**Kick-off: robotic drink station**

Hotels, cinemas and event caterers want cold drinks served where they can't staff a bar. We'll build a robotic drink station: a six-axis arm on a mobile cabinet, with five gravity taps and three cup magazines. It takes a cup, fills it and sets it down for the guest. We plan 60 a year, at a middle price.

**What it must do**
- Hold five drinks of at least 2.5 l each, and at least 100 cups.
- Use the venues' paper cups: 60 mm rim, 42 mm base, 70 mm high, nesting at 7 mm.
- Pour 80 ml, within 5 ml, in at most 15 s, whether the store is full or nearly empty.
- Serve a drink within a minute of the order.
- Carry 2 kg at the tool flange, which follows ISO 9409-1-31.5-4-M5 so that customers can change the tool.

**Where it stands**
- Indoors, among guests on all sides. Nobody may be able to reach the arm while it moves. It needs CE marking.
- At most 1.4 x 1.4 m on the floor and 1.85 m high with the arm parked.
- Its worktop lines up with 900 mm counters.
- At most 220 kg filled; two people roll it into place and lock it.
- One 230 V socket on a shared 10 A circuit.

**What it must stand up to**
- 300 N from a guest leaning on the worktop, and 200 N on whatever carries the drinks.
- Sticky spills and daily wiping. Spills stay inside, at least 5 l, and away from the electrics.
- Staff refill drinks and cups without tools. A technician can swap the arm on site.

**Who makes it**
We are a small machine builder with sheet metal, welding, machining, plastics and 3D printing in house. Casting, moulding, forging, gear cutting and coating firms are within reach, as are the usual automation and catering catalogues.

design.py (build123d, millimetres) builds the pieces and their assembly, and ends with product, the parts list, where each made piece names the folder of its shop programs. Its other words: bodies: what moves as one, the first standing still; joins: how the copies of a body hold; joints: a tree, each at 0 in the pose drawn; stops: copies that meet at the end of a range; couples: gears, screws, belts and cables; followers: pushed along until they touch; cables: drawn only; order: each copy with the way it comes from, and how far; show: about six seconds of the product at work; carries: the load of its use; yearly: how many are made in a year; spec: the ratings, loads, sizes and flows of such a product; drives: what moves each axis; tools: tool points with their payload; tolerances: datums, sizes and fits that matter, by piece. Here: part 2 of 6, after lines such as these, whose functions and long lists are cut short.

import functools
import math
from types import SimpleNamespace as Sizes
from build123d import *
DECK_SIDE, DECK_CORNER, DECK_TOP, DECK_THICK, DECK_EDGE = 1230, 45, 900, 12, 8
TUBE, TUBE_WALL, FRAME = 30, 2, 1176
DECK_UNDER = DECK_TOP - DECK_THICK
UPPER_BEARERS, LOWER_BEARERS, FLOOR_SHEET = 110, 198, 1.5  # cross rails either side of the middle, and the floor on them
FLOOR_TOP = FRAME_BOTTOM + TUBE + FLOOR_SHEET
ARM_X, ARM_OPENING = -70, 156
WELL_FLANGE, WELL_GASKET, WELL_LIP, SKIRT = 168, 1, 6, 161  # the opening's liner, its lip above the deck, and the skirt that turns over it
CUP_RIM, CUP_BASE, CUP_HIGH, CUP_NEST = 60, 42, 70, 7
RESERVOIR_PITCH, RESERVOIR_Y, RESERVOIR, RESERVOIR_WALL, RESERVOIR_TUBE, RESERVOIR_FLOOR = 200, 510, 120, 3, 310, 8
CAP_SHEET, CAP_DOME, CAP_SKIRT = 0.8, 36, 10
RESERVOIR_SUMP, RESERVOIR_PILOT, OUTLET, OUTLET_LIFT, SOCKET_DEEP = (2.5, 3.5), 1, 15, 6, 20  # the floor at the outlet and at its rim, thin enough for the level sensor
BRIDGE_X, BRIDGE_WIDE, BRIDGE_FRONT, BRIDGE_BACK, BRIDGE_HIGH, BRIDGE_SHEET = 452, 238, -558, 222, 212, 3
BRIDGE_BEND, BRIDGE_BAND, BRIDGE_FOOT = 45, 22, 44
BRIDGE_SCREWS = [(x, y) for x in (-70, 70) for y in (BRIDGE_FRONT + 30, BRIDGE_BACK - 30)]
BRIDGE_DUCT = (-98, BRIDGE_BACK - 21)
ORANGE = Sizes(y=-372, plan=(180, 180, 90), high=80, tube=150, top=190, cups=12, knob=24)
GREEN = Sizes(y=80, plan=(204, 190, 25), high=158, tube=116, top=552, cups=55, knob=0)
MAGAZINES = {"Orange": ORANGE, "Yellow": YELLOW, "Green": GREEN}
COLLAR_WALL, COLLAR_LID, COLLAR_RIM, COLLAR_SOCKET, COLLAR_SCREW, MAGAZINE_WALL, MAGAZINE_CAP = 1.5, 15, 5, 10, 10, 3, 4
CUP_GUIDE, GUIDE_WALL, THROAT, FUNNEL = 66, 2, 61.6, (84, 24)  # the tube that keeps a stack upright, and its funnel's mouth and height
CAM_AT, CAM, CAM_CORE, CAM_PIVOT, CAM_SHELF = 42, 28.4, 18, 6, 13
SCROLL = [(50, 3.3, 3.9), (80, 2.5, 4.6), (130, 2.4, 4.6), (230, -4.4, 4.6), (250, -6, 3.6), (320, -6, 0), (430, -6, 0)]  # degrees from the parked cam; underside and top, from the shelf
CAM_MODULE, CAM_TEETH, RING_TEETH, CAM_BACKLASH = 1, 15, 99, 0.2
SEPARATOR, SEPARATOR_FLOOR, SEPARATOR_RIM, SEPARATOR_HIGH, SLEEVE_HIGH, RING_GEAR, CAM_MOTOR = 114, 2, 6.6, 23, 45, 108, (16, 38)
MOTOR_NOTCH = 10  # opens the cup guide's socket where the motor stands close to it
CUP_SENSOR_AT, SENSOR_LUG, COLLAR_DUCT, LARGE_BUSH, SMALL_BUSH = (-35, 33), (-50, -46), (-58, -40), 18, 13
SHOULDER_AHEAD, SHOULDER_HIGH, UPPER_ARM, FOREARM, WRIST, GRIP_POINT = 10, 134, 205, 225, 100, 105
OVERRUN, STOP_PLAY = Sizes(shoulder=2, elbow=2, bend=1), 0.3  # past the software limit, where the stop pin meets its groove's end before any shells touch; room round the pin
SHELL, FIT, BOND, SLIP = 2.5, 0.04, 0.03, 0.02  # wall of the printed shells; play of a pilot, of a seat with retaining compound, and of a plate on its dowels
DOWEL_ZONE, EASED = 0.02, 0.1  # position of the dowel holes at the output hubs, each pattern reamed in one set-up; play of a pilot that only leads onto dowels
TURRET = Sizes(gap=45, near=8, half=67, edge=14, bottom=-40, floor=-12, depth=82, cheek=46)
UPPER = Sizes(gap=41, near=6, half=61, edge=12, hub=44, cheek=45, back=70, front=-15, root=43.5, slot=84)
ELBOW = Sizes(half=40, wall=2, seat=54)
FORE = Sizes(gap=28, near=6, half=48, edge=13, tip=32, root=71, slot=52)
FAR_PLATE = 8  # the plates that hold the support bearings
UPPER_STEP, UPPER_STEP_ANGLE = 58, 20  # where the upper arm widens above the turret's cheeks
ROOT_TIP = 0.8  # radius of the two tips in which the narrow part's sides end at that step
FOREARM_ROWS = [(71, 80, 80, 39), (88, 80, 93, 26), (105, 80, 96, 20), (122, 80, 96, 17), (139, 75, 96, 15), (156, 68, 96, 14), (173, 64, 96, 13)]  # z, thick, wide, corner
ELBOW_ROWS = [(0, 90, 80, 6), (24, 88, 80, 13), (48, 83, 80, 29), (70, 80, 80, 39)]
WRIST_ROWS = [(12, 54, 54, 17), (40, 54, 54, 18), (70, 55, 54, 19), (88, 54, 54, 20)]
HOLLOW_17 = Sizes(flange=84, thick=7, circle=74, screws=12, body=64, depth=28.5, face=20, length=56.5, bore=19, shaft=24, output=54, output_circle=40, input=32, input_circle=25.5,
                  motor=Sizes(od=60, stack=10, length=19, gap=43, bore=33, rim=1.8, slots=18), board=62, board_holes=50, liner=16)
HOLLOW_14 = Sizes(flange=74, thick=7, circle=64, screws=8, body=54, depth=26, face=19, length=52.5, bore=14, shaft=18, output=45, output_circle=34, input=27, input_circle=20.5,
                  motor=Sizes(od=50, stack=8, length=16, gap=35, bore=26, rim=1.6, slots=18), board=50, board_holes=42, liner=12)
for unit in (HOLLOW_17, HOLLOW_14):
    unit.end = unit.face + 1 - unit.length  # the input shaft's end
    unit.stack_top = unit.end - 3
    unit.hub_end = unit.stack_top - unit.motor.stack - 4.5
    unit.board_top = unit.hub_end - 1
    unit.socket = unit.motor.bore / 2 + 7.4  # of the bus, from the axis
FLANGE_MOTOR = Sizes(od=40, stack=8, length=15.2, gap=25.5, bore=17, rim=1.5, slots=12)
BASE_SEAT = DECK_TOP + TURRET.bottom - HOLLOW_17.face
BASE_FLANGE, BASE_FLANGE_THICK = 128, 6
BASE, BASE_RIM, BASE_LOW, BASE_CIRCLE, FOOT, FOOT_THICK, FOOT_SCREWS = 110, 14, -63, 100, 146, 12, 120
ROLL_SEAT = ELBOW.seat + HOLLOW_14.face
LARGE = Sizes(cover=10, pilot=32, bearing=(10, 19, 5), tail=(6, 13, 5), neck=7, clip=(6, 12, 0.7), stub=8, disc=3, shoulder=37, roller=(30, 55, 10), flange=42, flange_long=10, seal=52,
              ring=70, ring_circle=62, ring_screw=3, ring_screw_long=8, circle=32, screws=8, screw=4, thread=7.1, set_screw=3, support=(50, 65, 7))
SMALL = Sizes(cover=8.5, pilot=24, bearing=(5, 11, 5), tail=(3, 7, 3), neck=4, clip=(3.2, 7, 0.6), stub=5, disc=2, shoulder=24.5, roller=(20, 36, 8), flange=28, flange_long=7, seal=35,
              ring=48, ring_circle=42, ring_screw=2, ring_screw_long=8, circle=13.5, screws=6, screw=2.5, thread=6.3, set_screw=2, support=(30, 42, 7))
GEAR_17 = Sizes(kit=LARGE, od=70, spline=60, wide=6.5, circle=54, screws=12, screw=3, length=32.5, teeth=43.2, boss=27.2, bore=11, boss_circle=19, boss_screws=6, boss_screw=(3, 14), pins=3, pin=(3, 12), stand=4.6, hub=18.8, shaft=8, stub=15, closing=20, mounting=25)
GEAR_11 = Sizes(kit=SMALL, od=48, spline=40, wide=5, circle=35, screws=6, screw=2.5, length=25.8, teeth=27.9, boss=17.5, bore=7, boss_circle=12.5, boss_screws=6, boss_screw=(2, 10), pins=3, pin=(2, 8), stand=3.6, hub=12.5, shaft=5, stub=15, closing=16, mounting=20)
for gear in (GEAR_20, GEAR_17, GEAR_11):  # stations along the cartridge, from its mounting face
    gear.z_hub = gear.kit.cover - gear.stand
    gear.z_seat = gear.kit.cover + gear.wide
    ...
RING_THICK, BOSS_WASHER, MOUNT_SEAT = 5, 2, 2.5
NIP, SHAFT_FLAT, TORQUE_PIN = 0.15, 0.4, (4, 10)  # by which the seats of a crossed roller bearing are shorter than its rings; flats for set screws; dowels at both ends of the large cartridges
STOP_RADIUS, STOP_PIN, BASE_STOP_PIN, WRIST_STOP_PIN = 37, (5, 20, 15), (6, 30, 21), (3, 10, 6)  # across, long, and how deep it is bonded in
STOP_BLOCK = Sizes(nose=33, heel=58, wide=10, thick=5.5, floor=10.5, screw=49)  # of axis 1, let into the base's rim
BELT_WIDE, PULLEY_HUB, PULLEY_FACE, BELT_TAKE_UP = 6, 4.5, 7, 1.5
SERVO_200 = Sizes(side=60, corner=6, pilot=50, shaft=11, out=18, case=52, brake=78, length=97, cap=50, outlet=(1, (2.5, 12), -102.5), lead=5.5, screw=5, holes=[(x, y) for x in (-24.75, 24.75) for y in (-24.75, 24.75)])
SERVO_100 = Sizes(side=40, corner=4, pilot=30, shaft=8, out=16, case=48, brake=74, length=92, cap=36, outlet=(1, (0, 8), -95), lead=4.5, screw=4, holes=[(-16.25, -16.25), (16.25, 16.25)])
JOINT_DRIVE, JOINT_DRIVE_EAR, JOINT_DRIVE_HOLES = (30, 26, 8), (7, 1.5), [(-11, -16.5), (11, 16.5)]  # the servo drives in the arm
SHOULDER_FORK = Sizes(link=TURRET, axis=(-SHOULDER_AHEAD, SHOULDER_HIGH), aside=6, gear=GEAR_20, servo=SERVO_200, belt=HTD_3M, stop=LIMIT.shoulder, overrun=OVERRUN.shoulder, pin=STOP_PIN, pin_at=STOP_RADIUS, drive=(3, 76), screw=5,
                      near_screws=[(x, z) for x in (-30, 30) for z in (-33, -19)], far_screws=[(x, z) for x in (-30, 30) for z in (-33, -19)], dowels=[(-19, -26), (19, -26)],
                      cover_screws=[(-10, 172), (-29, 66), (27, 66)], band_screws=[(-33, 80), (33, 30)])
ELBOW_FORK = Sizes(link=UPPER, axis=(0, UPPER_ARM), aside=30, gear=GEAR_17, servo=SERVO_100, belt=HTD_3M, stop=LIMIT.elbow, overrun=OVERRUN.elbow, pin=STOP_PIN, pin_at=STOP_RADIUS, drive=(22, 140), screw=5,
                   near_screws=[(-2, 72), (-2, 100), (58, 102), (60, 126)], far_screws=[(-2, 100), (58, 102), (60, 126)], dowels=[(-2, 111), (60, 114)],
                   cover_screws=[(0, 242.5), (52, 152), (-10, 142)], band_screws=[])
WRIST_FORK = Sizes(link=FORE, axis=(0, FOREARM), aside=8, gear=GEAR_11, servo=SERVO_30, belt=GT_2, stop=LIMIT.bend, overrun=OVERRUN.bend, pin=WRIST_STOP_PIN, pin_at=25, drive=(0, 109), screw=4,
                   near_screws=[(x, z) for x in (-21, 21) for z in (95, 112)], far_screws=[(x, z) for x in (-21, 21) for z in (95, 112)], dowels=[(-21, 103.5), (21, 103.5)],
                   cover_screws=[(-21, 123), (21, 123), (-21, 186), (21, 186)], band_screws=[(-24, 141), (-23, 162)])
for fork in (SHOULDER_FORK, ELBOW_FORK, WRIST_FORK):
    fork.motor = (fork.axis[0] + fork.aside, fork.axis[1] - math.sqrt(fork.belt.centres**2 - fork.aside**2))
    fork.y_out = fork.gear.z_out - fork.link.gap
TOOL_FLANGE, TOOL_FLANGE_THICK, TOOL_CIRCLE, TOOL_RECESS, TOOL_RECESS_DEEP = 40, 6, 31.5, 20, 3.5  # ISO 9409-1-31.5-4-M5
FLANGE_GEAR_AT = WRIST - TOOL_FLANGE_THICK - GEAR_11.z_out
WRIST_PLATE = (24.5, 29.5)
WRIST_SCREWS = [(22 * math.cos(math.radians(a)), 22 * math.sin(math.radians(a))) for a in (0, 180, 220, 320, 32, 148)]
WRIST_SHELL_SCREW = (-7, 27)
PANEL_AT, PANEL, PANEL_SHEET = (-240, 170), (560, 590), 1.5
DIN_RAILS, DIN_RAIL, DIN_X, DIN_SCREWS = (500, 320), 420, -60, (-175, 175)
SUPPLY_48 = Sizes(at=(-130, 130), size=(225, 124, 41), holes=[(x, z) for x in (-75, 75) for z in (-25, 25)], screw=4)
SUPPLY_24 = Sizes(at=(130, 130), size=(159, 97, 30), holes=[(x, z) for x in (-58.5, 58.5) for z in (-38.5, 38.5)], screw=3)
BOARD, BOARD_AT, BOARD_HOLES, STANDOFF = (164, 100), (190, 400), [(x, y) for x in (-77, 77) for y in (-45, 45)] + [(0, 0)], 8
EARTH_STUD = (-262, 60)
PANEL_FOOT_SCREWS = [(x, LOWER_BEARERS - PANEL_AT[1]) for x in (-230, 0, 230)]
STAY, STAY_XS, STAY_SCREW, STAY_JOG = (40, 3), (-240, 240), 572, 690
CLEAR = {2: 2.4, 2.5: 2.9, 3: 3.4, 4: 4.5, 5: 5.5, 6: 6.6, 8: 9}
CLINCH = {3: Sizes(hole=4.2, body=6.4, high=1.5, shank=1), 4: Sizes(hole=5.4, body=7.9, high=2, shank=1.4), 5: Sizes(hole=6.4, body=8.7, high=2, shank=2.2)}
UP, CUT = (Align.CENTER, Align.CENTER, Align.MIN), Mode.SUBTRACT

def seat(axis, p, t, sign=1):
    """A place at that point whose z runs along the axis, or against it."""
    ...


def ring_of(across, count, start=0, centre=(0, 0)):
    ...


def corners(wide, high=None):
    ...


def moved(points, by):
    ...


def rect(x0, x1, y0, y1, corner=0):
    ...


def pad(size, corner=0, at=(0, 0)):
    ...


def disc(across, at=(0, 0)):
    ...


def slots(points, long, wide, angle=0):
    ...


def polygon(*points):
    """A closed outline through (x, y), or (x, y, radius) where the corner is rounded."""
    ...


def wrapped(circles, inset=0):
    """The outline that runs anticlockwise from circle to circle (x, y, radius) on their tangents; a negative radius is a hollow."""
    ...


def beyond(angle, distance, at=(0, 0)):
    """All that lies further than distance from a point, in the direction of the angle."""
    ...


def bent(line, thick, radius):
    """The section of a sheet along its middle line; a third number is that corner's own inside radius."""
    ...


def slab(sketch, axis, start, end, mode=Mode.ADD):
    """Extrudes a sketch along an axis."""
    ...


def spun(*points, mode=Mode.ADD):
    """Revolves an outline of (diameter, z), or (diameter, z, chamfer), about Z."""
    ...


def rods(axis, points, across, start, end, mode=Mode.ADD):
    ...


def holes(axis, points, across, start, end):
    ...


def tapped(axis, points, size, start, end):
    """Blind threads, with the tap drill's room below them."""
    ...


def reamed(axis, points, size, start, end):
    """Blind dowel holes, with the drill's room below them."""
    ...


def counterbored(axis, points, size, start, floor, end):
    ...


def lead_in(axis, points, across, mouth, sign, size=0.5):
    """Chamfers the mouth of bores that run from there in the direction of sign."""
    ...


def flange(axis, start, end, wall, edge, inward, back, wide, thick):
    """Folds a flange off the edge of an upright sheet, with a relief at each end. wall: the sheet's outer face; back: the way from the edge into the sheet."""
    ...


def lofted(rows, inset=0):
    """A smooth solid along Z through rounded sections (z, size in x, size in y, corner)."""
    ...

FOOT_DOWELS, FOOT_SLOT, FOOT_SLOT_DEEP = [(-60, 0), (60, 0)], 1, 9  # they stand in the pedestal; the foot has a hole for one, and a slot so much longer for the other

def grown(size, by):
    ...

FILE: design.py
def make_reservoir_tube():
    with BuildPart() as wall:
        slab(disc(RESERVOIR) - disc(RESERVOIR - 2 * RESERVOIR_WALL), "Z", 0, RESERVOIR_TUBE)
    return wall.part


def cap_section():
    """Crown, dome, the shoulder that lies on the tube, and skirt."""
    dome, rim, crown, shoulder = RESERVOIR / 2 - 6, RESERVOIR / 2 + 2.4, -CAP_SHEET / 2, CAP_DOME - CAP_SHEET / 2
    return bent([(0, crown), (18, crown, 70), (dome, 15, 18), (dome, shoulder), (rim, shoulder), (rim, CAP_DOME + CAP_SKIRT)], CAP_SHEET, 1.8)


def make_reservoir_cap():
    """Crown down, as it is spun."""
    with BuildPart() as cap:
        revolve(cap_section().moved(Plane.XZ.location), Axis.Z)
        holes("Z", [(0, 0)], 3, -CAP_SHEET, 0)  # air vent
    return cap.part


def make_drink(level):
    """The drink as a solid in its tube."""
    across, top = RESERVOIR - 2 * RESERVOIR_WALL - 1.4, RESERVOIR_FLOOR + RESERVOIR_PILOT
    with BuildPart() as drink:
        spun((0, top + 2), (OUTLET, top + 2), (OUTLET, top), (across, top), (across, level), (0, level))
    return drink.part


# ================================================================ cup bridge and magazines
BRIDGE_INNER = BRIDGE_WIDE / 2 - BRIDGE_SHEET
CAM_ANGLES = (240, 0, 120)  # the first has the motor
SEPARATOR_SCREWS, CAM_CENTRES = ring_of(2 * CAM_AT, 3, 60), ring_of(2 * CAM_AT, 3, CAM_ANGLES[0])


def make_bridge():
    t, top = BRIDGE_SHEET, BRIDGE_HIGH - BRIDGE_SHEET / 2
    front, back = BRIDGE_FRONT + t / 2, BRIDGE_BACK - t / 2
    with BuildPart() as bridge:
        slab(bent([(BRIDGE_FRONT + BRIDGE_FOOT, t / 2), (front, t / 2), (front, top, BRIDGE_BEND - t), (back, top), (back, t / 2), (BRIDGE_BACK - BRIDGE_FOOT, t / 2)], t, t), "X", -BRIDGE_INNER, BRIDGE_INNER)
        holes("Z", BRIDGE_SCREWS, CLINCH[5].hole, 0, t)
        holes("Z", [BRIDGE_DUCT], LARGE_BUSH, 0, t)
        for magazine in MAGAZINES.values():
            for points, across in (([(0, 0)], CUP_RIM + 6), (SEPARATOR_SCREWS, 4.5), ([COLLAR_DUCT], SMALL_BUSH)):
                holes("Z", moved(points, (0, magazine.y)), across, BRIDGE_HIGH - t, BRIDGE_HIGH)
    return bridge.part


def make_bridge_cheek():
    front, back, top, band = BRIDGE_FRONT, BRIDGE_BACK, BRIDGE_HIGH, BRIDGE_BAND
    with BuildPart() as cheek:
        slab(polygon((front, 0), (front + 14, 0), (front + 14, top - band, BRIDGE_BEND - 14), (back - 14, top - band, 6), (back - 14, 0), (back, 0), (back, top, 2 * BRIDGE_SHEET), (front, top, BRIDGE_BEND)), "X", 0, BRIDGE_SHEET)
    return cheek.part


def make_collar(magazine):
    """A rolled shell with its seam at the back."""
    (wide, deep, corner), t, high = magazine.plan, COLLAR_WALL, magazine.high - COLLAR_RIM
    x, y = (wide - t) / 2, (deep - t) / 2
    square = 2 * corner < wide
    with BuildPart() as collar:
        slab(bent([(-0.05, y), (-x, y), (-x, -y), (x, -y), (x, y), (0.05, y)], t, corner - t) if square else disc(wide) - disc(wide - 2 * t) - rect(-0.05, 0.05, 0, deep), "Z", 0, high)
        holes("X", [(0, magazine.high - COLLAR_SCREW)], 3.6, -wide, wide)
    return collar.part


def make_collar_lid(magazine):
    """About its top; it holds the magazine and the cup guide."""
    plan, inset = magazine.plan, COLLAR_WALL + 0.3
    with BuildPart() as lid:
        slab(pad(plan, plan[2]), "Z", -COLLAR_RIM, 0)
        fillet(lid.edges().group_by(Axis.Z)[-1], COLLAR_RIM - 1)
        slab(pad(grown(plan, -2 * inset), plan[2] - inset), "Z", -COLLAR_LID, -COLLAR_RIM)
        holes("Z", [(0, 0)], magazine.tube + 1.2, -COLLAR_SOCKET, 0)
        holes("Z", [(0, 0)], CUP_GUIDE + 1.2, -COLLAR_LID, 0)
        for way in (-1, 1):
            tapped("X", [(0, -COLLAR_SCREW)], 3, way * plan[0] / 2, way * (plan[0] / 2 - 10))
    return lid.part


def magazine_length(magazine):
    return magazine.top - MAGAZINE_CAP - magazine.high + COLLAR_SOCKET


def make_magazine_tube(magazine):
    with BuildPart() as wall:
        slab(disc(magazine.tube) - disc(magazine.tube - 2 * MAGAZINE_WALL), "Z", 0, magazine_length(magazine))
    return wall.part


def make_magazine_cap(magazine):
    plug = magazine.tube - 2 * MAGAZINE_WALL - 1.6
    with BuildPart() as cap:
        spun((0, -6), (plug, -6, 1), (plug, 0), (magazine.tube, 0), (magazine.tube, MAGAZINE_CAP, 1.5), (0, MAGAZINE_CAP))
        if magazine.knob:
            holes("Z", [(0, 0)], 8, -6, MAGAZINE_CAP)
    return cap.part


def make_cap_knob():
    with BuildPart() as knob:
        spun((0, -8), (7.9, -8, 0.5), (7.9, 0), (14, 0), (14, ORANGE.knob, 3), (0, ORANGE.knob))
    return knob.part


def guide_length(magazine):
    return min(magazine.top, GREEN.top) - MAGAZINE_CAP - 7 - FUNNEL[1] - SLEEVE_HIGH


def make_cup_guide(magazine):
    with BuildPart() as wall:
        slab(disc(CUP_GUIDE) - disc(CUP_GUIDE - 2 * GUIDE_WALL), "Z", 0, guide_length(magazine))
    return wall.part


def make_cup_funnel(magazine):
    """On the guide's top, which it centres in the magazine."""
    (mouth, high), rim, socket = FUNNEL, magazine.tube - 2 * MAGAZINE_WALL - 1.2, CUP_GUIDE + 0.4
    with BuildPart() as funnel:
        spun((THROAT, 0), (socket, 0), (socket, -6, 0.5), (socket + 4, -6), (socket + 4, 4), (mouth + 2, high - 2), (rim, high - 2), (rim, high), (mouth, high), (THROAT, 1))
    return funnel.part


CAM_MOTOR_HOLES = [(0, -5.5), (0, 5.5)]


def toothed(teeth, over, under, wider):
    """An involute wheel of 20 degrees with a tooth on +x, which reaches so many modules over and under the pitch circle, and is so much wider on it."""
    pitch, pressure = CAM_MODULE * teeth / 2, math.radians(20)
    base, tip, root = pitch * math.cos(pressure), pitch + over * CAM_MODULE, pitch - under * CAM_MODULE
    involute = lambda angle: math.tan(angle) - angle
    half = lambda r: (math.pi * CAM_MODULE / 2 + wider) / (2 * pitch) + involute(pressure) - involute(math.acos(min(base / r, 1)))
    on = lambda r, k, side: (r * math.cos(math.tau * k / teeth + side * half(r)), r * math.sin(math.tau * k / teeth + side * half(r)))
    foot = max(base, root)
    with BuildSketch() as wheel:
        with BuildLine():
            for k in range(teeth):
                for side in (-1, 1):
                    ThreePointArc(*[on(r, k, side) for r in (foot, (foot + tip) / 2, tip)])
                    if foot > root:
                        Line(on(root, k, side), on(foot, k, side))
                Line(on(tip, k, -1), on(tip, k, 1))
                Line(on(root, k, 1), on(root, k + 1, -1))
        make_face()
    return wheel.sketch


def make_separator_base():
    """Carries the cams' lower pivots and guides the ring gear."""
    with BuildPart() as base:
        spun((THROAT + 1, 0), (SEPARATOR, 0), (SEPARATOR, SEPARATOR_RIM), (RING_GEAR + 0.5, SEPARATOR_RIM, 0.4), (RING_GEAR + 0.5, SEPARATOR_FLOOR), (THROAT + 1, SEPARATOR_FLOOR))
        holes("Z", CAM_CENTRES, CAM_PIVOT + 0.4, 0, SEPARATOR_FLOOR)
        holes("Z", SEPARATOR_SCREWS, 4.4, 0, SEPARATOR_FLOOR)
    return base.part


def make_separator_ring():
    """Keeps the three cams in step."""
    with BuildPart() as ring:
        slab(disc(RING_GEAR) - toothed(RING_TEETH, 1.25, 0.7, CAM_BACKLASH / 2), "Z", SEPARATOR_FLOOR + 0.1, SEPARATOR_RIM - 0.3)
    return ring.part


def make_separator_frame():
    """Its sleeve goes on from the cup guide, down past the cams."""
    plate, socket = SEPARATOR_HIGH - 3, CUP_GUIDE + 0.5
    with BuildPart() as frame:
        spun((THROAT, SEPARATOR_FLOOR), (CUP_GUIDE, SEPARATOR_FLOOR), (CUP_GUIDE, plate), (RING_GEAR - 4, plate), (RING_GEAR - 4, SEPARATOR_RIM), (SEPARATOR, SEPARATOR_RIM), (SEPARATOR, SEPARATOR_HIGH), (CUP_GUIDE, SEPARATOR_HIGH),
             (CUP_GUIDE, SLEEVE_HIGH - 4), (socket + 4, SLEEVE_HIGH - 2), (socket + 4, SLEEVE_HIGH + 5), (socket, SLEEVE_HIGH + 5, 0.6), (socket, SLEEVE_HIGH), (THROAT + 2, SLEEVE_HIGH), (THROAT, SLEEVE_HIGH - 5))
        rods("Z", SEPARATOR_SCREWS, 10, SEPARATOR_FLOOR, plate)
        slab(rect(-11, 11, SEPARATOR_HIGH, CUP_SENSOR_AT[1] + 11), "X", *SENSOR_LUG)
        holes("X", [(0, CUP_SENSOR_AT[1])], 12.6, SENSOR_LUG[0], -CUP_RIM / 2)
        holes("Z", SEPARATOR_SCREWS, 3.3, 0, 14)
        holes("Z", CAM_CENTRES, CAM + 2.4, 0, plate)
        for turn in CAM_ANGLES:  # windows where the cams' room meets the outer wall
            slab(rect(CAM_AT, SEPARATOR, -9, 9).moved(Rot(0, 0, turn)), "Z", 0, plate, CUT)
        holes("Z", CAM_CENTRES, CAM_PIVOT + 0.4, plate, SEPARATOR_HIGH)
        holes("Z", CAM_CENTRES[:1], CAM_MOTOR[0] + 1, SEPARATOR_HIGH, SLEEVE_HIGH + 5)
        slab(rect(0, CAM_AT, -MOTOR_NOTCH / 2, MOTOR_NOTCH / 2).moved(Rot(0, 0, CAM_ANGLES[0])), "Z", SLEEVE_HIGH, SLEEVE_HIGH + 5, CUT)
        holes("Z", ring_of(2 * CAM_MOTOR_HOLES[1][1], 2, CAM_ANGLES[0] + 90, CAM_CENTRES[0]), 2.4, plate, SEPARATOR_HIGH)
    return frame.part


def cam_shaft(play=0):
    return disc(3 + 2 * play) & rect(-2, 1 + play, -2, 2)


def make_separator_cam():
    """A scroll; the cups lie toward -x. Parked, its shelf carries the lowest rim. In one turn the knife goes in above that rim, the shelf runs out,
    the underside wedges the cup off, and the top lowers the next one onto the shelf."""
    sections, top = [], CAM_SHELF + max(row[2] for row in SCROLL)
    for turn in range(SCROLL[0][0], SCROLL[-1][0] + 1, 10):
        a, b = next(pair for pair in zip(SCROLL, SCROLL[1:]) if turn <= pair[1][0])
        under, over = [CAM_SHELF + u + (v - u) * (turn - a[0]) / (b[0] - a[0]) for u, v in zip(a[1:], b[1:])]
        sections.append(rect(CAM_CORE / 2 - 1, CAM / 2 + 1, under, over).moved(Rot(0, 0, 180 - turn) * Plane.XZ.location))
    with BuildPart() as cam:
        loft(sections, ruled=True)
        rods("Z", [(0, 0)], CAM, 0, SEPARATOR_HIGH, Mode.INTERSECT)
        rods("Z", [(0, 0)], CAM_CORE, SEPARATOR_RIM + 0.3, top + 0.2)
        slab(toothed(CAM_TEETH, 1, 1.25, -CAM_BACKLASH / 2), "Z", SEPARATOR_FLOOR + 0.1, SEPARATOR_RIM + 0.3)
        spun((0, 0.3), (CAM_PIVOT, 0.3, 0.3), (CAM_PIVOT, top), (CAM_PIVOT + 0.9, top), (CAM_PIVOT + 0.9, SEPARATOR_HIGH - 3.3), (CAM_PIVOT, SEPARATOR_HIGH - 3.3), (CAM_PIVOT, SEPARATOR_HIGH - 0.5, 0.3), (0, SEPARATOR_HIGH - 0.5))
        slab(cam_shaft(0.1), "Z", SEPARATOR_HIGH - 15, SEPARATOR_HIGH, CUT)
        holes("Z", [(0, 0)], 3.2, SEPARATOR_HIGH - 5.5, SEPARATOR_HIGH)
    return cam.part


def cup_wall():
    return [(CUP_BASE, 0), (CUP_RIM - 6, CUP_HIGH - 2), (CUP_RIM, CUP_HIGH - 2), (CUP_RIM, CUP_HIGH)]


def make_cup():
    """The next cup of a stack stands on its raised floor, which is drawn solid."""
    with BuildPart() as cup:
        spun((0, 0), *cup_wall(), (CUP_RIM - 6.6, CUP_HIGH), (CUP_BASE + 0.4, CUP_NEST), (0, CUP_NEST))
    return cup.part


def make_cup_stack(count):
    rims = [(across, z + CUP_NEST * k) for k in range(1, count) for across, z in ((CUP_RIM - 6, CUP_HIGH - CUP_NEST), *cup_wall()[1:])]
    with BuildPart() as stack:
        spun((0, 0), *cup_wall(), *rims, (0, rims[-1][1]))
    return stack.part


def make_electrical_plate():
    """About the foot of its face, which looks to the doors."""
    t, (wide, high) = PANEL_SHEET, PANEL
    with BuildPart() as plate:
        slab(bent([(-wide / 2, -30), (-wide / 2, -t / 2), (wide / 2, -t / 2), (wide / 2, -30)], t, t), "Z", 0, high)
        flange("X", 12 - wide / 2, wide / 2 - 12, -t, 0, 1, 1, 44, t)
        holes("Z", PANEL_FOOT_SCREWS, 5.5, 0, t)
        holes("Y", [(DIN_X + x, z) for x in DIN_SCREWS for z in DIN_RAILS] + [(x, STAY_SCREW) for x in STAY_XS], CLINCH[4].hole, -t, 0)
        for supply in (SUPPLY_48, SUPPLY_24):
            holes("Y", moved(supply.holes, supply.at), CLEAR[supply.screw], -t, 0)
        holes("Y", moved(BOARD_HOLES, BOARD_AT), 4.2, -t, 0)
        holes("Y", [EARTH_STUD], 4, -t, 0)
    return plate.part


STAY_FACE, STAY_TOP = UPPER_BEARERS + TUBE / 2 - PANEL_AT[1], DECK_UNDER - TUBE / 2 - FLOOR_TOP


def make_plate_stay():
    """From the electrical plate's top to the cross rail."""
    wide, t = STAY
    with BuildPart() as stay:
        slab(bent([(t / 2, STAY_SCREW - 15), (t / 2, STAY_JOG), (STAY_FACE + t / 2, STAY_JOG), (STAY_FACE + t / 2, STAY_TOP + 12)], t, t), "X", -wide / 2, wide / 2)
        holes("Y", [(0, STAY_SCREW)], 5.5, 0, t)
        holes("Y", [(0, STAY_TOP)], 5.5, STAY_FACE, STAY_FACE + t)
    return stay.part


def make_station_board():
    """Drives valves and separators, and reads flow meters and sensors."""
    with BuildPart() as board:
        slab(pad(BOARD), "Z", 0, 1.6)
        holes("Z", BOARD_HOLES, 3.2, 0, 1.6)
    return board.part


# ================================================================ hollow drives of axes 1 and 4, about the reducer's seat
def stator_bores(unit):
    """The bore, as an outline from the stator's end to the seat, for a hollow unit and its motor."""
    motor, floor = unit.motor, -unit.depth - 0.5
    return [(motor.od + 0.05, unit.board_top, 0.5), (motor.od + 0.05, unit.stack_top), (motor.od - 2 * motor.rim + 1, unit.stack_top), (motor.od - 2 * motor.rim + 1, floor), (unit.body, floor), (unit.body, 0, 0.5)]


WELL_SCREWS, FOOT_TO_BASE = ring_of((BASE + BASE_FLANGE) / 2, 4, 45), ring_of(BASE_CIRCLE, 6, 30)


WELL_FLOOR = BASE_RIM - BASE_FLANGE_THICK


def make_base_housing():
    unit = HOLLOW_17
    with BuildPart() as base:
        spun((88, BASE_LOW, 0.5), (88, unit.board_top), *stator_bores(unit), (unit.flange + 3, 0), (unit.flange + 3, BASE_RIM, 0.5), (BASE_FLANGE, BASE_RIM, 1), (BASE_FLANGE, WELL_FLOOR, 0.5),
             (BASE, WELL_FLOOR), (BASE, BASE_LOW, 0.5))
        tapped("Z", ring_of(unit.circle, unit.screws), 3, 0, -10)
        holes("Z", WELL_SCREWS, 3, BASE_RIM, WELL_FLOOR)
        tapped("Z", FOOT_TO_BASE, 5, BASE_LOW, BASE_LOW + 11)
        tapped("Z", corners(unit.board_holes), 2, unit.board_top, unit.board_top + 5)
        slab(stop_block(FIT), "Z", STOP_BLOCK.floor, BASE_RIM, CUT)
        tapped("Z", [(STOP_BLOCK.screw, 0)], 5, STOP_BLOCK.floor, STOP_BLOCK.floor - 12)
    return base.part


def stop_block(play=0):
    block, half = STOP_BLOCK, (STOP_BLOCK.wide + play) / 2
    return rect(block.nose, block.heel - block.wide / 2, -half, half) + disc(2 * half, (block.heel - block.wide / 2, 0))


def make_stop_block():
    """The turret's pin meets its nose; the sides of its pocket take the blow."""
    with BuildPart() as block:
        slab(stop_block(), "Z", 0, STOP_BLOCK.thick)
        holes("Z", [(STOP_BLOCK.screw, 0)], 5.5, 0, STOP_BLOCK.thick)
    return block.part


def make_base_foot():
    with BuildPart() as foot:
        slab(pad((FOOT, FOOT), 10), "Z", 0, FOOT_THICK)
        holes("Z", [(0, 0)], 82, 0, FOOT_THICK)
        counterbored("Z", FOOT_TO_BASE, 5, 0, 6, FOOT_THICK)
        holes("Z", corners(FOOT_SCREWS), 8, 0, FOOT_THICK)
        holes("Z", FOOT_DOWELS[:1], 6 + SLIP, 0, FOOT_THICK)
        lead_in("Z", FOOT_DOWELS[:1], 6 + SLIP, 0, 1)
        slab(slots(FOOT_DOWELS[1:], FOOT_SLOT, 6 + SLIP), "Z", 0, FOOT_SLOT_DEEP, CUT)
        chamfer(foot.edges(Select.LAST).group_by(Axis.Z)[0], 0.5)
    return foot.part


def make_arm_well():
    """The black liner of the deck's opening: a flange on a gasket, and a round lip that keeps spills out."""
    deck, across = DECK_TOP - BASE_SEAT - WELL_FLOOR + 2, ARM_OPENING - 1
    with BuildPart() as well:
        rods("Z", [(0, 0)], across, 0, deck + WELL_LIP)
        slab(pad((WELL_FLANGE, WELL_FLANGE), 10), "Z", deck + WELL_GASKET, deck + WELL_GASKET + 2)
        holes("Z", [(0, 0)], across - 4, 2, deck + WELL_LIP)
        holes("Z", [(0, 0)], BASE + 0.6, 0, 2)
        holes("Z", WELL_SCREWS, 3.4, 0, 2)
    return well.part


def make_well_gasket():
    with BuildPart() as gasket:
        slab(pad((WELL_FLANGE - 1, WELL_FLANGE - 1), 10) - pad((ARM_OPENING, ARM_OPENING), 8), "Z", 0, 1.5 * WELL_GASKET)
    return gasket.part


def make_turret_skirt():
    """One of two halves, about axis 1 at the deck's level. They turn with the turret and shut the well to fingers and drips."""
    with BuildPart() as skirt:
        spun((0, WELL_LIP + 1), (SKIRT - 4, WELL_LIP + 1), (SKIRT - 4, WELL_GASKET + 3), (SKIRT, WELL_GASKET + 3), (SKIRT, WELL_LIP + 3.5, 1), (0, WELL_LIP + 3.5))
        slab(pad((TURRET.depth + 0.1, 2 * TURRET.half), TURRET.edge) + rect(-SKIRT, SKIRT, -SKIRT, 0), "Z", 0, 20, CUT)
    return skirt.part


def make_rotor_hub(unit):
    collar, seat_across = unit.input + 4, unit.motor.bore - 0.03
    with BuildPart() as hub:
        spun((unit.bore, unit.hub_end), (seat_across, unit.hub_end, 0.3), (seat_across, unit.end - 1), (collar, unit.end - 1), (collar, unit.end + 3), (unit.input, unit.end + 3, 0.3), (unit.input, unit.end), (unit.bore, unit.end))
        holes("Z", ring_of(unit.input_circle, 6), 3.2, unit.hub_end, unit.end)
    return hub.part


BASE_LINER, ROLL_LINER = 88, 80


def make_liner(unit, length):
    """Keeps the cables off the spinning bore."""
    with BuildPart() as liner:
        slab(disc(unit.liner) - disc(unit.liner - 2), "Z", 0, length)
    return liner.part


def output_seat(unit, face, thick):
    """Pilot, shaft recess, liner hole and screw holes for a hollow unit's output, which lies at face on the side of -thick."""
    way = math.copysign(1, thick)
    holes("Z", [(0, 0)], unit.output, face - way, face)
    holes("Z", [(0, 0)], unit.shaft + 2, face, face + 1.5 * way)
    holes("Z", [(0, 0)], unit.liner + 0.1, face, face + thick)
    holes("Z", ring_of(unit.output_circle, unit.screws, 180 / unit.screws), 3.4, face, face + thick)


# ================================================================ reducer cartridges, about their mounting face
def spline_holes(gear, which=None):
    """All screw holes of the circular spline; 0: those that mount the cartridge; 1: those that close it."""
    return ring_of(gear.circle, gear.screws)[slice(None) if which is None else slice(which, None, 2)]


def mount_pins(gear):
    """The large cartridges give their torque to the cheek plate through two dowels."""
    return ring_of(gear.circle, 2, 15) if gear.kit is LARGE else []


def output_pins(kit):
    return ring_of(kit.circle, 2) if kit is LARGE else []


def boss_pins(gear):
    """The dowels that carry the flexspline's torque into the hub, and how deep they reach."""
    return ring_of(gear.boss_circle, gear.pins, 180 / gear.boss_screws), gear.z_cup - boss_thick(gear) + 0.2 + gear.pin[1]


def flats(across, start, end):
    """For two set screws, on +x and +y."""
    slab(rect(across / 2 - SHAFT_FLAT, across, -across, across) + rect(-across, across, across / 2 - SHAFT_FLAT, across), "Z", start, end, CUT)


def cover_face(gear):
    """From the outside to the bearing's lip: the spigot on the circular spline, room for the wave generator, and the bearing's seat."""
    kit = gear.kit
    return [(gear.od, kit.cover - 2), (gear.spline - FIT, kit.cover - 2), (gear.spline - FIT, kit.cover, 0.3), (gear.teeth + 1, kit.cover), (gear.teeth + 1, kit.cover - 0.8), (gear.hub + 2, kit.cover - 0.8),
            (gear.hub + 2, 4), (kit.bearing[1] + BOND, 4, 0.3), (kit.bearing[1] + BOND, -1), (kit.bearing[1] - 2, -1), (kit.bearing[1] - 2, -2)]


def make_input_cover(gear):
    with BuildPart() as cover:
        spun((gear.kit.pilot - FIT, -2, 0.4), (gear.kit.pilot - FIT, 0), (gear.od, 0, 0.3), *cover_face(gear))
        holes("Z", spline_holes(gear, 0), CLEAR[gear.screw], 0, gear.kit.cover)
        counterbored("Z", spline_holes(gear, 1), gear.screw, 0, gear.screw + 0.3, gear.kit.cover)
        if mount_pins(gear):
            reamed("Z", mount_pins(gear), TORQUE_PIN[0], 0, TORQUE_PIN[1] / 2)
    return cover.part


def make_gear_housing(gear):
    kit, lip, face = gear.kit, gear.kit.cover - 1.8, gear.z_ring - NIP
    cup, rest = math.ceil(gear.teeth + 2), kit.roller[1] - 5
    with BuildPart() as housing:
        bore = [(cup, gear.z_seat), (cup, gear.z_cup + 0.5), (rest, gear.z_cup + 0.5), (rest, gear.z_roller)] if cup > rest else [(cup, gear.z_seat), (cup, gear.z_roller)]
        spun((gear.od, lip, 0.3), (gear.spline, lip, 0.4), (gear.spline, gear.z_seat), *bore, (kit.roller[1], gear.z_roller), (kit.roller[1], face, 0.4), (gear.od, face, 0.3))
        tapped("Z", spline_holes(gear), gear.screw, gear.z_seat, gear.z_seat + 8)
        tapped("Z", ring_of(kit.ring_circle, 6, 30), kit.ring_screw, face, gear.z_ring - 7)
    return housing.part


def make_bearing_ring(kit):
    """Clamps the crossed roller bearing's outer ring, and holds the lip seal."""
    lip = kit.roller[1] - 5
    with BuildPart() as ring:
        spun((lip, 0), (kit.ring, 0, 0.3), (kit.ring, RING_THICK, 0.3), (kit.seal, RING_THICK, 0.4), (kit.seal, 1), (lip, 1))
        counterbored("Z", ring_of(kit.ring_circle, 6, 30), kit.ring_screw, RING_THICK, RING_THICK - kit.ring_screw - 0.1, 0)
    return ring.part


def output_holes(kit, centre=(0, 0)):
    return ring_of(kit.circle, kit.screws, 180 / kit.screws, centre)


def make_output_hub(gear):
    kit, floor, end = gear.kit, gear.z_roller + 1.5 + gear.kit.tail[2], gear.z_roller + NIP
    pins, pin_floor = boss_pins(gear)
    with BuildPart() as hub:
        spun((0, floor + 1), (kit.tail[1] - 2, floor + 1), (kit.tail[1] - 2, floor), (kit.tail[1], floor), (kit.tail[1], end, 0.3), (kit.roller[0], end, 0.4), (kit.roller[0], gear.z_ring),
             (kit.shoulder, gear.z_ring), (kit.shoulder, gear.z_ring + 0.5), (kit.flange, gear.z_ring + 0.5), (kit.flange, gear.z_out, 0.4), (0, gear.z_out))
        tapped("Z", ring_of(gear.boss_circle, gear.boss_screws), gear.boss_screw[0], end, gear.z_roller + 2.5 * gear.boss_screw[0])
        reamed("Z", pins, gear.pin[0], end, pin_floor)
        tapped("Z", output_holes(kit), kit.screw, gear.z_out, gear.z_out - kit.thread)
        if output_pins(kit):
            reamed("Z", output_pins(kit), TORQUE_PIN[0], gear.z_out, gear.z_out - TORQUE_PIN[1] / 2)
    return hub.part


def make_clamp_disc(gear):
    """Centres the flexspline on the hub, and clamps the bearing's inner ring."""
    kit, hole = gear.kit, gear.kit.neck + 0.6
    with BuildPart() as plate:
        spun((hole, gear.z_cup - 2), (gear.bore - FIT, gear.z_cup - 2, 0.3), (gear.bore - FIT, gear.z_cup), (kit.shoulder, gear.z_cup), (kit.shoulder, gear.z_roller), (kit.tail[1] - FIT, gear.z_roller),
             (kit.tail[1] - FIT, gear.z_roller + 1.2, 0.3), (hole, gear.z_roller + 1.2))
        holes("Z", ring_of(gear.boss_circle, gear.boss_screws), CLEAR[gear.boss_screw[0]], gear.z_cup, gear.z_roller)
        holes("Z", boss_pins(gear)[0], gear.pin[0] + SLIP, gear.z_cup, gear.z_roller)
    return plate.part


def make_washer_ring(gear):
    """Spreads the screws' load over the flexspline's boss."""
    with BuildPart() as ring:
        spun((gear.kit.neck + 2, 0), (math.ceil(gear.boss), 0, 0.3), (math.ceil(gear.boss), BOSS_WASHER, 0.3), (gear.kit.neck + 2, BOSS_WASHER))
        holes("Z", ring_of(gear.boss_circle, gear.boss_screws), CLEAR[gear.boss_screw[0]], 0, BOSS_WASHER)
    return ring.part


def shaft_flats(gear):
    """Under the pulley and under the wave generator: diameter, start and end."""
    return [(gear.kit.stub, -gear.stub, -2.5), (gear.shaft, gear.z_hub + 0.3, gear.z_hub + gear.stand - 0.3)]


def make_input_shaft(gear):
    """The wave generator sits between its collar and a clip. The tail slides into its bearing with retaining compound, so that no pressing force goes through the balls.
    The front journal is k5, drawn at its nominal size."""
    kit, tail, journal = gear.kit, gear.z_roller + 1.5, gear.kit.tail[0] - SLIP
    stub = [(kit.stub, -1.5), (kit.bearing[0], -1.5, 0.3)] if kit.stub < kit.bearing[0] else []
    collar, groove, clip = kit.bearing[0] + 1.6, kit.clip[0], gear.z_seat + kit.clip[2] + 0.05
    with BuildPart() as shaft:
        spun((0, -gear.stub), (kit.stub, -gear.stub, 0.4), *stub, (kit.bearing[0], 4), (collar, 4), (collar, gear.z_hub), (gear.shaft, gear.z_hub), (gear.shaft, gear.z_seat, 0.3), (groove, gear.z_seat),
             (groove, clip), (kit.neck, clip), (kit.neck, tail), (journal, tail), (journal, tail + kit.tail[2], 0.3), (0, tail + kit.tail[2]))
        for across, start, end in shaft_flats(gear):
            flats(across, start, end)
    return shaft.part


# ================================================================ cheek plates
def near_plate(fork, outline):
    link, gear, servo = fork.link, fork.gear, fork.servo
    inner, outer = -link.gap, -link.gap - link.near
    with BuildPart() as plate:
        slab(outline, "Y", outer, inner)
        holes("Y", [fork.axis], gear.kit.pilot, outer, inner)
        lead_in("Y", [fork.axis], gear.kit.pilot, inner, -1)
        counterbored("Y", moved(spline_holes(gear, 0), fork.axis), gear.screw, outer, inner - MOUNT_SEAT, inner)
        if mount_pins(gear):
            holes("Y", moved([(x, -y) for x, y in mount_pins(gear)], fork.axis), TORQUE_PIN[0] + SLIP, outer, inner)
        slab(slots([fork.motor], 2 * BELT_TAKE_UP, servo.pilot + 0.2, 90), "Y", outer, inner, CUT)
        slab(slots(moved(servo.holes, fork.motor), 2 * BELT_TAKE_UP, CLEAR[servo.screw], 90), "Y", outer, inner, CUT)
        plate_holes(fork, fork.near_screws, outer, inner)
        if fork.band_screws:
            holes("Y", fork.band_screws, 3.2, outer, inner)
    return plate.part


def far_plate(fork, outline, window):
    link, support = fork.link, fork.gear.kit.support
    inner, outer = link.gap, link.gap + FAR_PLATE
    with BuildPart() as plate:
        slab(outline, "Y", inner, outer)
        holes("Y", [fork.axis], support[1] + BOND, inner, inner + support[2])
        holes("Y", [fork.axis], support[1] - 4, inner, outer)
        lead_in("Y", [fork.axis], support[1] + BOND, inner, 1)
        slab(window, "Y", inner, outer, CUT)
        slab(stop_groove(fork), "Y", inner, inner + fork.pin[1] - fork.pin[2] - 0.5, CUT)
        holes("Y", moved(JOINT_DRIVE_HOLES, fork.drive), 3, outer, inner)
        plate_holes(fork, fork.far_screws, outer, inner)
    return plate.part


def plate_holes(fork, screws, outer, inner):
    holes("Y", screws, CLEAR[fork.screw], outer, inner)
    holes("Y", fork.dowels, dowel(fork) + SLIP, outer, inner)
    holes("Y", fork.cover_screws, 3, outer, inner)


def dowel(fork):
    return 4 if fork.screw == 5 else 2.5


def stop_groove(fork):
    past = fork.overrun - math.degrees(STOP_PLAY / fork.pin_at)
    with BuildSketch() as groove:
        with BuildLine() as path:
            CenterArc(fork.axis, fork.pin_at, -90 - fork.stop[1] - past, fork.stop[1] - fork.stop[0] + 2 * past)
        SlotArc(path.line.edge(), fork.pin[0] + 2 * STOP_PLAY)
    return groove.sketch


def plate_seats(fork, depth):
    """Threads and dowel holes in both sides of the core that a fork's plates are screwed to."""
    for side, screws in ((-1, fork.near_screws), (1, fork.far_screws)):
        tapped("Y", screws, fork.screw, side * fork.link.gap, side * (fork.link.gap - depth))
        reamed("Y", fork.dowels, dowel(fork), side * fork.link.gap, side * (fork.link.gap - 6))


def trunnion(fork, web, floor):
    """On the web's far side: the seat of the support bearing, hollow for the cables; on its near side the pilot for the output hub; a large hub is centred by its dowels."""
    kit, gap = fork.gear.kit, fork.link.gap
    shoulder, journal, bore = kit.support[0] + 3, kit.support[0] - BOND, kit.support[0] - (7 if kit is LARGE else 4)
    rods("Y", [(0, 0)], shoulder, web, gap)
    rods("Y", [(0, 0)], journal, gap, gap + kit.support[2] - 0.5)
    with Locations(seat("Y", (0, 0), gap + kit.support[2] - 0.5)):
        Cone(journal / 2, journal / 2 - 0.5, 0.5, align=UP)
    slab(wrapped([(0, 0, shoulder / 2), (0, -fork.pin_at, 4)]), "Y", fork.y_out - 1, gap - 1)
    reamed("Y", [(0, -fork.pin_at)], fork.pin[0] + SLIP, gap - 1, gap - 1 - fork.pin[2])
    holes("Y", [(0, 0)], bore, floor, gap + kit.support[2])
    holes("Y", [(0, 0)], kit.flange + (EASED if output_pins(kit) else FIT), fork.y_out - 1, fork.y_out)
    holes("Y", output_holes(kit), CLEAR[kit.screw], fork.y_out, floor)
    if output_pins(kit):
        holes("Y", output_pins(kit), TORQUE_PIN[0] + SLIP, fork.y_out, floor)

def cover_bosses(fork, side, outer_body):
    """Sunk screw bosses that stand on the cheek plate."""
    foot = side * (fork.link.gap + (FAR_PLATE if side > 0 else fork.link.near))
    with BuildPart() as bosses:
        with Locations(*[seat("Y", p, foot, side) for p in fork.cover_screws]):
            Cylinder(4.5, 80 - abs(foot), align=UP)
        add(outer_body, mode=Mode.INTERSECT)
    add(bosses.part)
    holes("Y", fork.cover_screws, 6.4, foot + side * 3, side * 80)
    holes("Y", fork.cover_screws, 3.4, foot, foot + side * 3)


def dished(outline, side, start, end, edge):
    """A cheek's body: its outline from start to end along y, with the outer edge rounded."""
    with BuildPart() as body:
        slab(outline, "Y", side * start, side * end)
        fillet(body.edges().group_by(Axis.Y)[-1 if side > 0 else 0], edge)
    return body.part


# ================================================================ turret, about axis 1 at the deck's level
def turret_outline(inset=0):
    x = TURRET.depth / 2
    return wrapped([(16 - x, -70, 16), (x - 16, -70, 16), (x - 100, 50, 100), (*SHOULDER_FORK.axis, TURRET.cheek), (-x - 50, 70, -50)], inset)


ABOVE_BOTTOM = (-100, 100, TURRET.bottom, 250)
TURRET_POCKET, TURRET_PIN = TURRET.bottom + 7, (0, -STOP_RADIUS)


def make_turret_floor():
    low, top = TURRET.bottom, TURRET.floor
    with BuildPart() as floor:
        slab(pad((TURRET.depth - 7, 2 * TURRET.gap)), "Z", low - 0.6, top)
        holes("Z", [(0, 0)], 50, TURRET_POCKET, top)
        slab(rect(-13.5, 13.5, 0, 60), "Z", TURRET_POCKET + 2, top, CUT)  # cable way
        output_seat(HOLLOW_17, low, TURRET_POCKET - low)
        reamed("Z", [TURRET_PIN], BASE_STOP_PIN[0] + SLIP, low - 0.6, low + BASE_STOP_PIN[2])
        plate_seats(SHOULDER_FORK, 11)
    return floor.part


def make_turret_near_plate():
    return near_plate(SHOULDER_FORK, turret_outline(SHELL + 0.5) & rect(*ABOVE_BOTTOM))


def make_turret_far_plate():
    window = disc(SERVO_200.cap + 5, SHOULDER_FORK.motor) + rect(-13.5, 13.5, -31, 5, 4.5)
    return far_plate(SHOULDER_FORK, turret_outline(SHELL + 0.5) & rect(*ABOVE_BOTTOM), window)


def make_turret_band():
    def body(inset):  # its top is the saddle in which the upper arm swings
        reach, axis = UPPER.hub + 2.5 + inset, SHOULDER_FORK.axis
        swing = disc(2 * reach, axis) + (beyond(56, -reach, axis) & beyond(-34, 0, axis)) + rect(-100, 100, 108 - inset, 250) + rect(-100, axis[0], axis[1] - reach, 250)
        return turret_outline(inset) - swing

    with BuildPart() as band:
        slab((body(0) - body(SHELL)) & rect(*ABOVE_BOTTOM), "Y", -TURRET.gap, TURRET.gap)
        for x, z in SHOULDER_FORK.band_screws:
            slab(slots([(x + math.copysign(3, x), z)], 6, 8) & body(1), "Y", -TURRET.gap, 14 - TURRET.gap)
        holes("Y", SHOULDER_FORK.band_screws, 2.2, -TURRET.gap, 12 - TURRET.gap)
    return band.part


def make_turret_cover(side):
    outer = dished(turret_outline(), side, TURRET.gap, TURRET.half, TURRET.edge)
    with BuildPart() as cover:
        add(outer)
        add(dished(turret_outline(SHELL), side, TURRET.gap - 1, TURRET.half - SHELL, TURRET.edge - SHELL), mode=CUT)
        slab(rect(*ABOVE_BOTTOM), "Y", -100, 100, Mode.INTERSECT)
        cover_bosses(SHOULDER_FORK, side, outer)
    return cover.part


# ================================================================ upper arm, about axis 2
def upper_outline(inset=0):
    return wrapped([(0, 0, UPPER.hub), (UPPER.back - 120, 130, 120), (0, UPPER_ARM, UPPER.cheek), (UPPER.front - 120, 100, -120)], inset)


def upper_cheek(inset=0):
    """The wide part, above the step, with its two corners rounded."""
    step, corner = UPPER_STEP * math.cos(math.radians(UPPER_STEP_ANGLE)), UPPER.edge + 1
    with BuildSketch() as cheek:
        add(upper_outline(corner) & beyond(90 + UPPER_STEP_ANGLE, step + corner))
        offset(amount=corner - inset)
    return cheek.sketch


UPPER_WEB, CABLE_WINDOW = 26, (27, 18)


def make_upper_arm_core():
    fork, (x, z) = SHOULDER_FORK, ELBOW_FORK.motor
    outline = upper_outline(SHELL + 0.5) - disc(2 * (UPPER.slot + SHELL + 0.5), ELBOW_FORK.axis)
    outline &= rect(-60, 90, -60, 136)
    with BuildPart() as core:
        slab(outline, "Y", fork.y_out - 1, UPPER_WEB)
        slab(outline & beyond(75, 39), "Y", -UPPER.gap, UPPER.gap)
        slab(rect(x - 22, x + 22, z - 22, z + 80, 8.5), "Y", -UPPER.gap, UPPER.gap, CUT)  # the elbow's motor
        slab(rect(-60, 11, 30, 92, 8.5) + rect(0, 30, z - 22, 92), "Y", UPPER_WEB, UPPER.gap, CUT)  # cable way
        trunnion(fork, UPPER_WEB, fork.y_out + 6)
        holes("Y", [(0, CABLE_WINDOW[0])], CABLE_WINDOW[1], fork.y_out - 1, TURRET.gap - 2)
        plate_seats(ELBOW_FORK, 11)
    return core.part


def make_upper_arm_near_plate():
    return near_plate(ELBOW_FORK, upper_cheek(SHELL + 0.5))


def make_upper_arm_far_plate():
    window = disc(SERVO_100.cap + 4, ELBOW_FORK.motor) + rect(-30, 11, 40, 90, 4.5) + rect(0, 25, 78, 90)
    return far_plate(ELBOW_FORK, upper_cheek(SHELL + 0.5), window)


def make_upper_arm_band():
    def body(inset):  # its top is the floor of the elbow's fork
        return (upper_outline(inset) - disc(2 * (UPPER.slot + inset), ELBOW_FORK.axis)) & rect(-60, 90, -60, 160 - inset)

    with BuildPart() as band:
        slab(body(0) - body(SHELL), "Y", -UPPER.gap, UPPER.gap)
        slab(upper_root(), "Y", UPPER.gap, UPPER.root)
    return band.part


def upper_root():
    """The side of the narrow part, between the turret's cheeks."""
    with BuildSketch() as side:
        add((upper_outline() - upper_cheek(-0.3)) & rect(-60, 90, -60, 100))
        fillet([side.vertices().filter_by_position(Axis.X, *half).sort_by(Axis.Y)[-1] for half in ((-60, 0), (0, 90))], ROOT_TIP)
        Circle(UPPER.hub - SHELL, mode=CUT)
    return side.sketch


def make_upper_arm_root_cover():
    with BuildPart() as cover:
        slab(upper_root(), "Y", -UPPER.root, -UPPER.gap)
    return cover.part


def make_upper_arm_cover(side):
    outer = dished(upper_cheek(), side, UPPER.gap, UPPER.half, UPPER.edge)
    with BuildPart() as cover:
        add(outer)
        add(dished(upper_cheek(SHELL), side, UPPER.gap - 1, UPPER.half - SHELL, UPPER.edge - SHELL), mode=CUT)
        cover_bosses(ELBOW_FORK, side, outer)
    return cover.part


# ================================================================ elbow, about axis 3
ELBOW_WEB, ELBOW_PLATE = 27, ELBOW.seat - 8
ELBOW_SHELL_SCREWS, ELBOW_CORE_SCREWS = [*ring_of(80, 1, 220), *ring_of(80, 1, 320), (-33, 30), (33, 30)], [(-19, 34), (19, 34)]


def make_elbow_core():
    fork = ELBOW_FORK
    with BuildPart() as core:
        slab(disc(53) + rect(-26.5, 26.5, 0, ELBOW_PLATE), "Y", fork.y_out - 1, ELBOW_WEB)
        slab(polygon((-26.5, ELBOW_WEB, 14), (-26.5, -26, 25), (26.5, -26, 25), (26.5, ELBOW_WEB, 14)), "Z", ELBOW_PLATE, ELBOW.seat + 0.6)
        trunnion(fork, ELBOW_WEB, fork.y_out + 6)
        slab(rect(-9, 9, CABLE_WINDOW[0], ELBOW_PLATE - 1, 4.5), "Y", fork.y_out - 1, ELBOW_WEB, CUT)
        holes("Y", [(0, CABLE_WINDOW[0])], CABLE_WINDOW[1], fork.y_out - 1, UPPER.gap - 2)
        output_seat(HOLLOW_14, ELBOW.seat, ELBOW_PLATE - ELBOW.seat)
        holes("Y", ELBOW_CORE_SCREWS, 3, fork.y_out - 1, ELBOW_WEB)
    return core.part


@functools.cache
def elbow_body(inset):
    z, x, y, corner = ELBOW_ROWS[0]
    with BuildPart() as body:
        add(lofted(ELBOW_ROWS, inset))
        revolve(pad((x - 2 * inset, y - 2 * inset), corner - inset) & rect(0, x, -y, y), Axis.Y, 180)
    return body.part


def make_elbow_cover(side):
    with BuildPart() as shell:
        add(elbow_body(0))
        add(elbow_body(ELBOW.wall), mode=CUT)
        with BuildPart() as bosses:
            rods("Y", ELBOW_SHELL_SCREWS, 8.4, 0, side * ELBOW.half)
            if side > 0:
                rods("Y", ELBOW_CORE_SCREWS, 9, ELBOW_WEB, ELBOW.half)
            add(elbow_body(ELBOW.wall / 2), mode=Mode.INTERSECT)
        slab(pad((200, 200)), "Y", 0, side * 50, Mode.INTERSECT)
        if side > 0:
            slab(wrapped([(0, 0, 28), (0, -STOP_RADIUS, 4.6)]), "Y", 34, 50, CUT)
            for points, floor in ((ELBOW_SHELL_SCREWS, 3), (ELBOW_CORE_SCREWS, ELBOW_WEB + 3)):
                holes("Y", points, 6.2, floor, 50)
                holes("Y", points, 3.3, floor - 3, floor)
        else:
            holes("Y", [(0, 0)], GEAR_17.od + 1, -50, -30)
            holes("Y", ELBOW_SHELL_SCREWS, 2.2, 0, -12)
    return shell.part


# ================================================================ forearm, about axis 3 on axis 4
def make_forearm_core():
    unit, flat = HOLLOW_14, FORE.gap
    with BuildPart() as core:
        spun(*[(across, ROLL_SEAT - z, *rest) for across, z, *rest in stator_bores(unit)], (unit.flange, ROLL_SEAT, 0.5), (unit.flange, ROLL_SEAT - unit.board_top, 0.5))
        for side in (-1, 1):
            slab(rect(-50, 50, side * flat, side * 50), "Z", ROLL_SEAT + 13, 150, CUT)
        tapped("Z", ring_of(unit.circle, unit.screws), 3, ROLL_SEAT, ROLL_SEAT + 8)
        tapped("Z", corners(unit.board_holes), 2, ROLL_SEAT - unit.board_top, ROLL_SEAT - unit.board_top - 5)
        plate_seats(WRIST_FORK, 7.2)
    return core.part


def forearm_plate():
    tip = FORE.tip - SHELL - 0.7
    return polygon((-26, ROLL_SEAT + 16, 3), (26, ROLL_SEAT + 16, 3), (tip, 120), (tip, FOREARM), (-tip, FOREARM), (-tip, 120)) + disc(2 * tip, WRIST_FORK.axis)


def make_forearm_near_plate():
    return near_plate(WRIST_FORK, forearm_plate())


def make_forearm_far_plate():
    x, z = WRIST_FORK.motor
    return far_plate(WRIST_FORK, forearm_plate(), rect(-19, x + 15, z - 25, z + 18, 6))


@functools.cache
def forearm_body(inset):
    z, x, y, corner = FOREARM_ROWS[-1]
    section = pad((x - 2 * inset, y - 2 * inset), corner - inset)
    with BuildPart() as body:
        add(lofted(FOREARM_ROWS, inset))
        slab(section, "Z", z, FOREARM)
        revolve((section & rect(-x, 0, -y, y)).moved(Pos(0, 0, FOREARM)), Axis((0, 0, FOREARM), (0, 1, 0)), 180)
    return body.part


def make_forearm_band():
    floor = FOREARM - FORE.slot
    with BuildPart() as band:
        add(lofted(FOREARM_ROWS))
        with BuildPart(mode=CUT):
            add(lofted(FOREARM_ROWS, SHELL))
            slab(pad((200, 200)), "Z", floor - 2, floor + 1, CUT)
            for x, z in WRIST_FORK.band_screws:
                slab(slots([(x - 8, z)], 16, 8), "Y", -FORE.gap, 12 - FORE.gap, CUT)
        slab(pad((200, 600)), "Y", -FORE.gap, FORE.gap, Mode.INTERSECT)
        holes("Y", WRIST_FORK.band_screws, 2.2, -FORE.gap, 12 - FORE.gap)
    return band.part


def make_forearm_cover(side):
    with BuildPart() as cover:
        add(forearm_body(0))
        add(forearm_body(SHELL), mode=CUT)
        slab(pad((200, 600)), "Y", side * FORE.gap, side * 60, Mode.INTERSECT)
        cover_bosses(WRIST_FORK, side, forearm_body(SHELL / 2))
    return cover.part


# ================================================================ wrist, about axis 5
WRIST_WEB, WRIST_NECK, WRIST_WINDOWS, WRIST_NOTCH = 27, (-21, 15), [(0, 15.5), (14, 4)], (19, 19)


def make_wrist_core():
    fork, (low, top), side = WRIST_FORK, WRIST_PLATE, WRIST_ROWS[0][1] - 5
    with BuildPart() as core:
        slab(disc(33) + polygon((-16.5, 0), (WRIST_NECK[1], 0), (WRIST_NECK[1], top), (WRIST_NECK[0], top), (WRIST_NECK[0], 12)), "Y", fork.y_out - 1, WRIST_WEB)
        slab(pad((side, side), 15.5), "Z", low, top)
        trunnion(fork, WRIST_WEB, fork.y_out + 2.8)
        holes("Y", WRIST_WINDOWS, 8, fork.y_out - 1, FORE.gap - 1)  # for cables that move with the core; the edges are tumbled round and drawn sharp
        slab(rect(-3.5, 3.5, WRIST_WINDOWS[0][1], top + 1), "Y", fork.y_out - 1, WRIST_WEB, CUT)
        slab(rect(-3.5, 3.5, low - 1, top + 1), "Y", 14, WRIST_WEB, CUT)
        holes("Z", [WRIST_NOTCH], 5, low, top)
        slab(disc(24) + rect(-3.5, 3.5, 0, WRIST_WEB), "Z", top - 3.6, top, CUT)  # the encoder's board, and the way of its lead under the windings
        holes("Z", WRIST_SCREWS, 2.4, low, top)
        for way in (-1, 1):
            tapped("X", [WRIST_SHELL_SCREW], 2.5, way * side / 2, way * (side / 2 - 5))
    return core.part


def make_wrist_cable_guide():
    """Lines the trunnion's mouth, where the cables rub as axis 5 turns."""
    across = SMALL.support[0] - 4.2
    with BuildPart() as guide:
        spun((across - 2.4, -6, 0.6), (across, -6), (across, 0), (across + 3, 0), (across + 3, 1.2), (across - 2.4, 1.2, 0.8))
    return guide.part


FLANGE_STACK = -13


def make_flange_motor_housing():
    """The input cover of axis 6, with the stator's bore behind it."""
    gear, motor, back = GEAR_11, FLANGE_MOTOR, WRIST_PLATE[1] - FLANGE_GEAR_AT
    shoulder = FLANGE_STACK + motor.stack
    with BuildPart() as housing:
        spun((14, -2), (14, 0), (motor.od - 1.4, 0), (motor.od - 1.4, shoulder), (motor.od + 0.05, shoulder), (motor.od + 0.05, back, 0.3), (gear.od, back, 0.3), *cover_face(gear))
        counterbored("Z", spline_holes(gear), gear.screw, shoulder, gear.screw + 0.3, gear.kit.cover)
        tapped("Z", WRIST_SCREWS, 2, back, back + 6)
    return housing.part


def make_flange_rotor_hub():
    across = FLANGE_MOTOR.bore - 0.03
    with BuildPart() as hub:
        spun((6, -17.5), (across, -17.5, 0.3), (across, -3), (across + 2, -3), (across + 2, -2.3), (SMALL.stub + BOND, -2.3, 0.3), (SMALL.stub + BOND, -15), (6, -15))
    return hub.part


def make_wrist_shell():
    side, (nose, _, _, corner) = WRIST_ROWS[0][1], WRIST_ROWS[-1]
    with BuildPart() as shell:
        add(lofted(WRIST_ROWS))
        add(lofted(WRIST_ROWS, 2), mode=CUT)
        for way in (-1, 1):
            rods("X", [WRIST_SHELL_SCREW], 5, way * (side - 5) / 2, way * (side / 2 - 1))
        holes("X", [WRIST_SHELL_SCREW], 2.9, -side, side)
        holes("Y", [(0, 0)], GEAR_11.od + 2, -side, side)
        slab(rect(WRIST_NECK[0] - 0.5, WRIST_NECK[1] + 0.5, 0, WRIST_PLATE[1] + 0.5), "Y", 17, side, CUT)
        slab(pad((side, side), corner) - disc(SMALL.ring + 0.8) - disc(4.4, moved([WRIST_NOTCH], (-0.6, -0.6))[0]), "Z", nose, nose + 3)
    return shell.part


TOOL_HOLES, TOOL_DOWEL = ring_of(TOOL_CIRCLE, 4, 45), [(0, TOOL_CIRCLE / 2)]


def make_tool_flange():
    """ISO 9409-1-31.5-4-M5, about its face."""
    back = -TOOL_FLANGE_THICK
    with BuildPart() as plate:
        spun((0, back), (SMALL.flange + FIT, back), (SMALL.flange + FIT, back - 1, 0.3), (TOOL_FLANGE, back - 1, 0.3), (TOOL_FLANGE, 0, 0.5), (TOOL_RECESS, 0, 0.3), (TOOL_RECESS, -TOOL_RECESS_DEEP), (0, -TOOL_RECESS_DEEP))
        holes("Z", output_holes(SMALL), 2.7, back, -TOOL_RECESS_DEEP)
        lead_in("Z", output_holes(SMALL), 2.7, -TOOL_RECESS_DEEP, -1, 1.45)
        holes("Z", TOOL_HOLES, 5, back - 1, 0)
        holes("Z", TOOL_DOWEL, 5, back - 1, 0)
    return plate.part
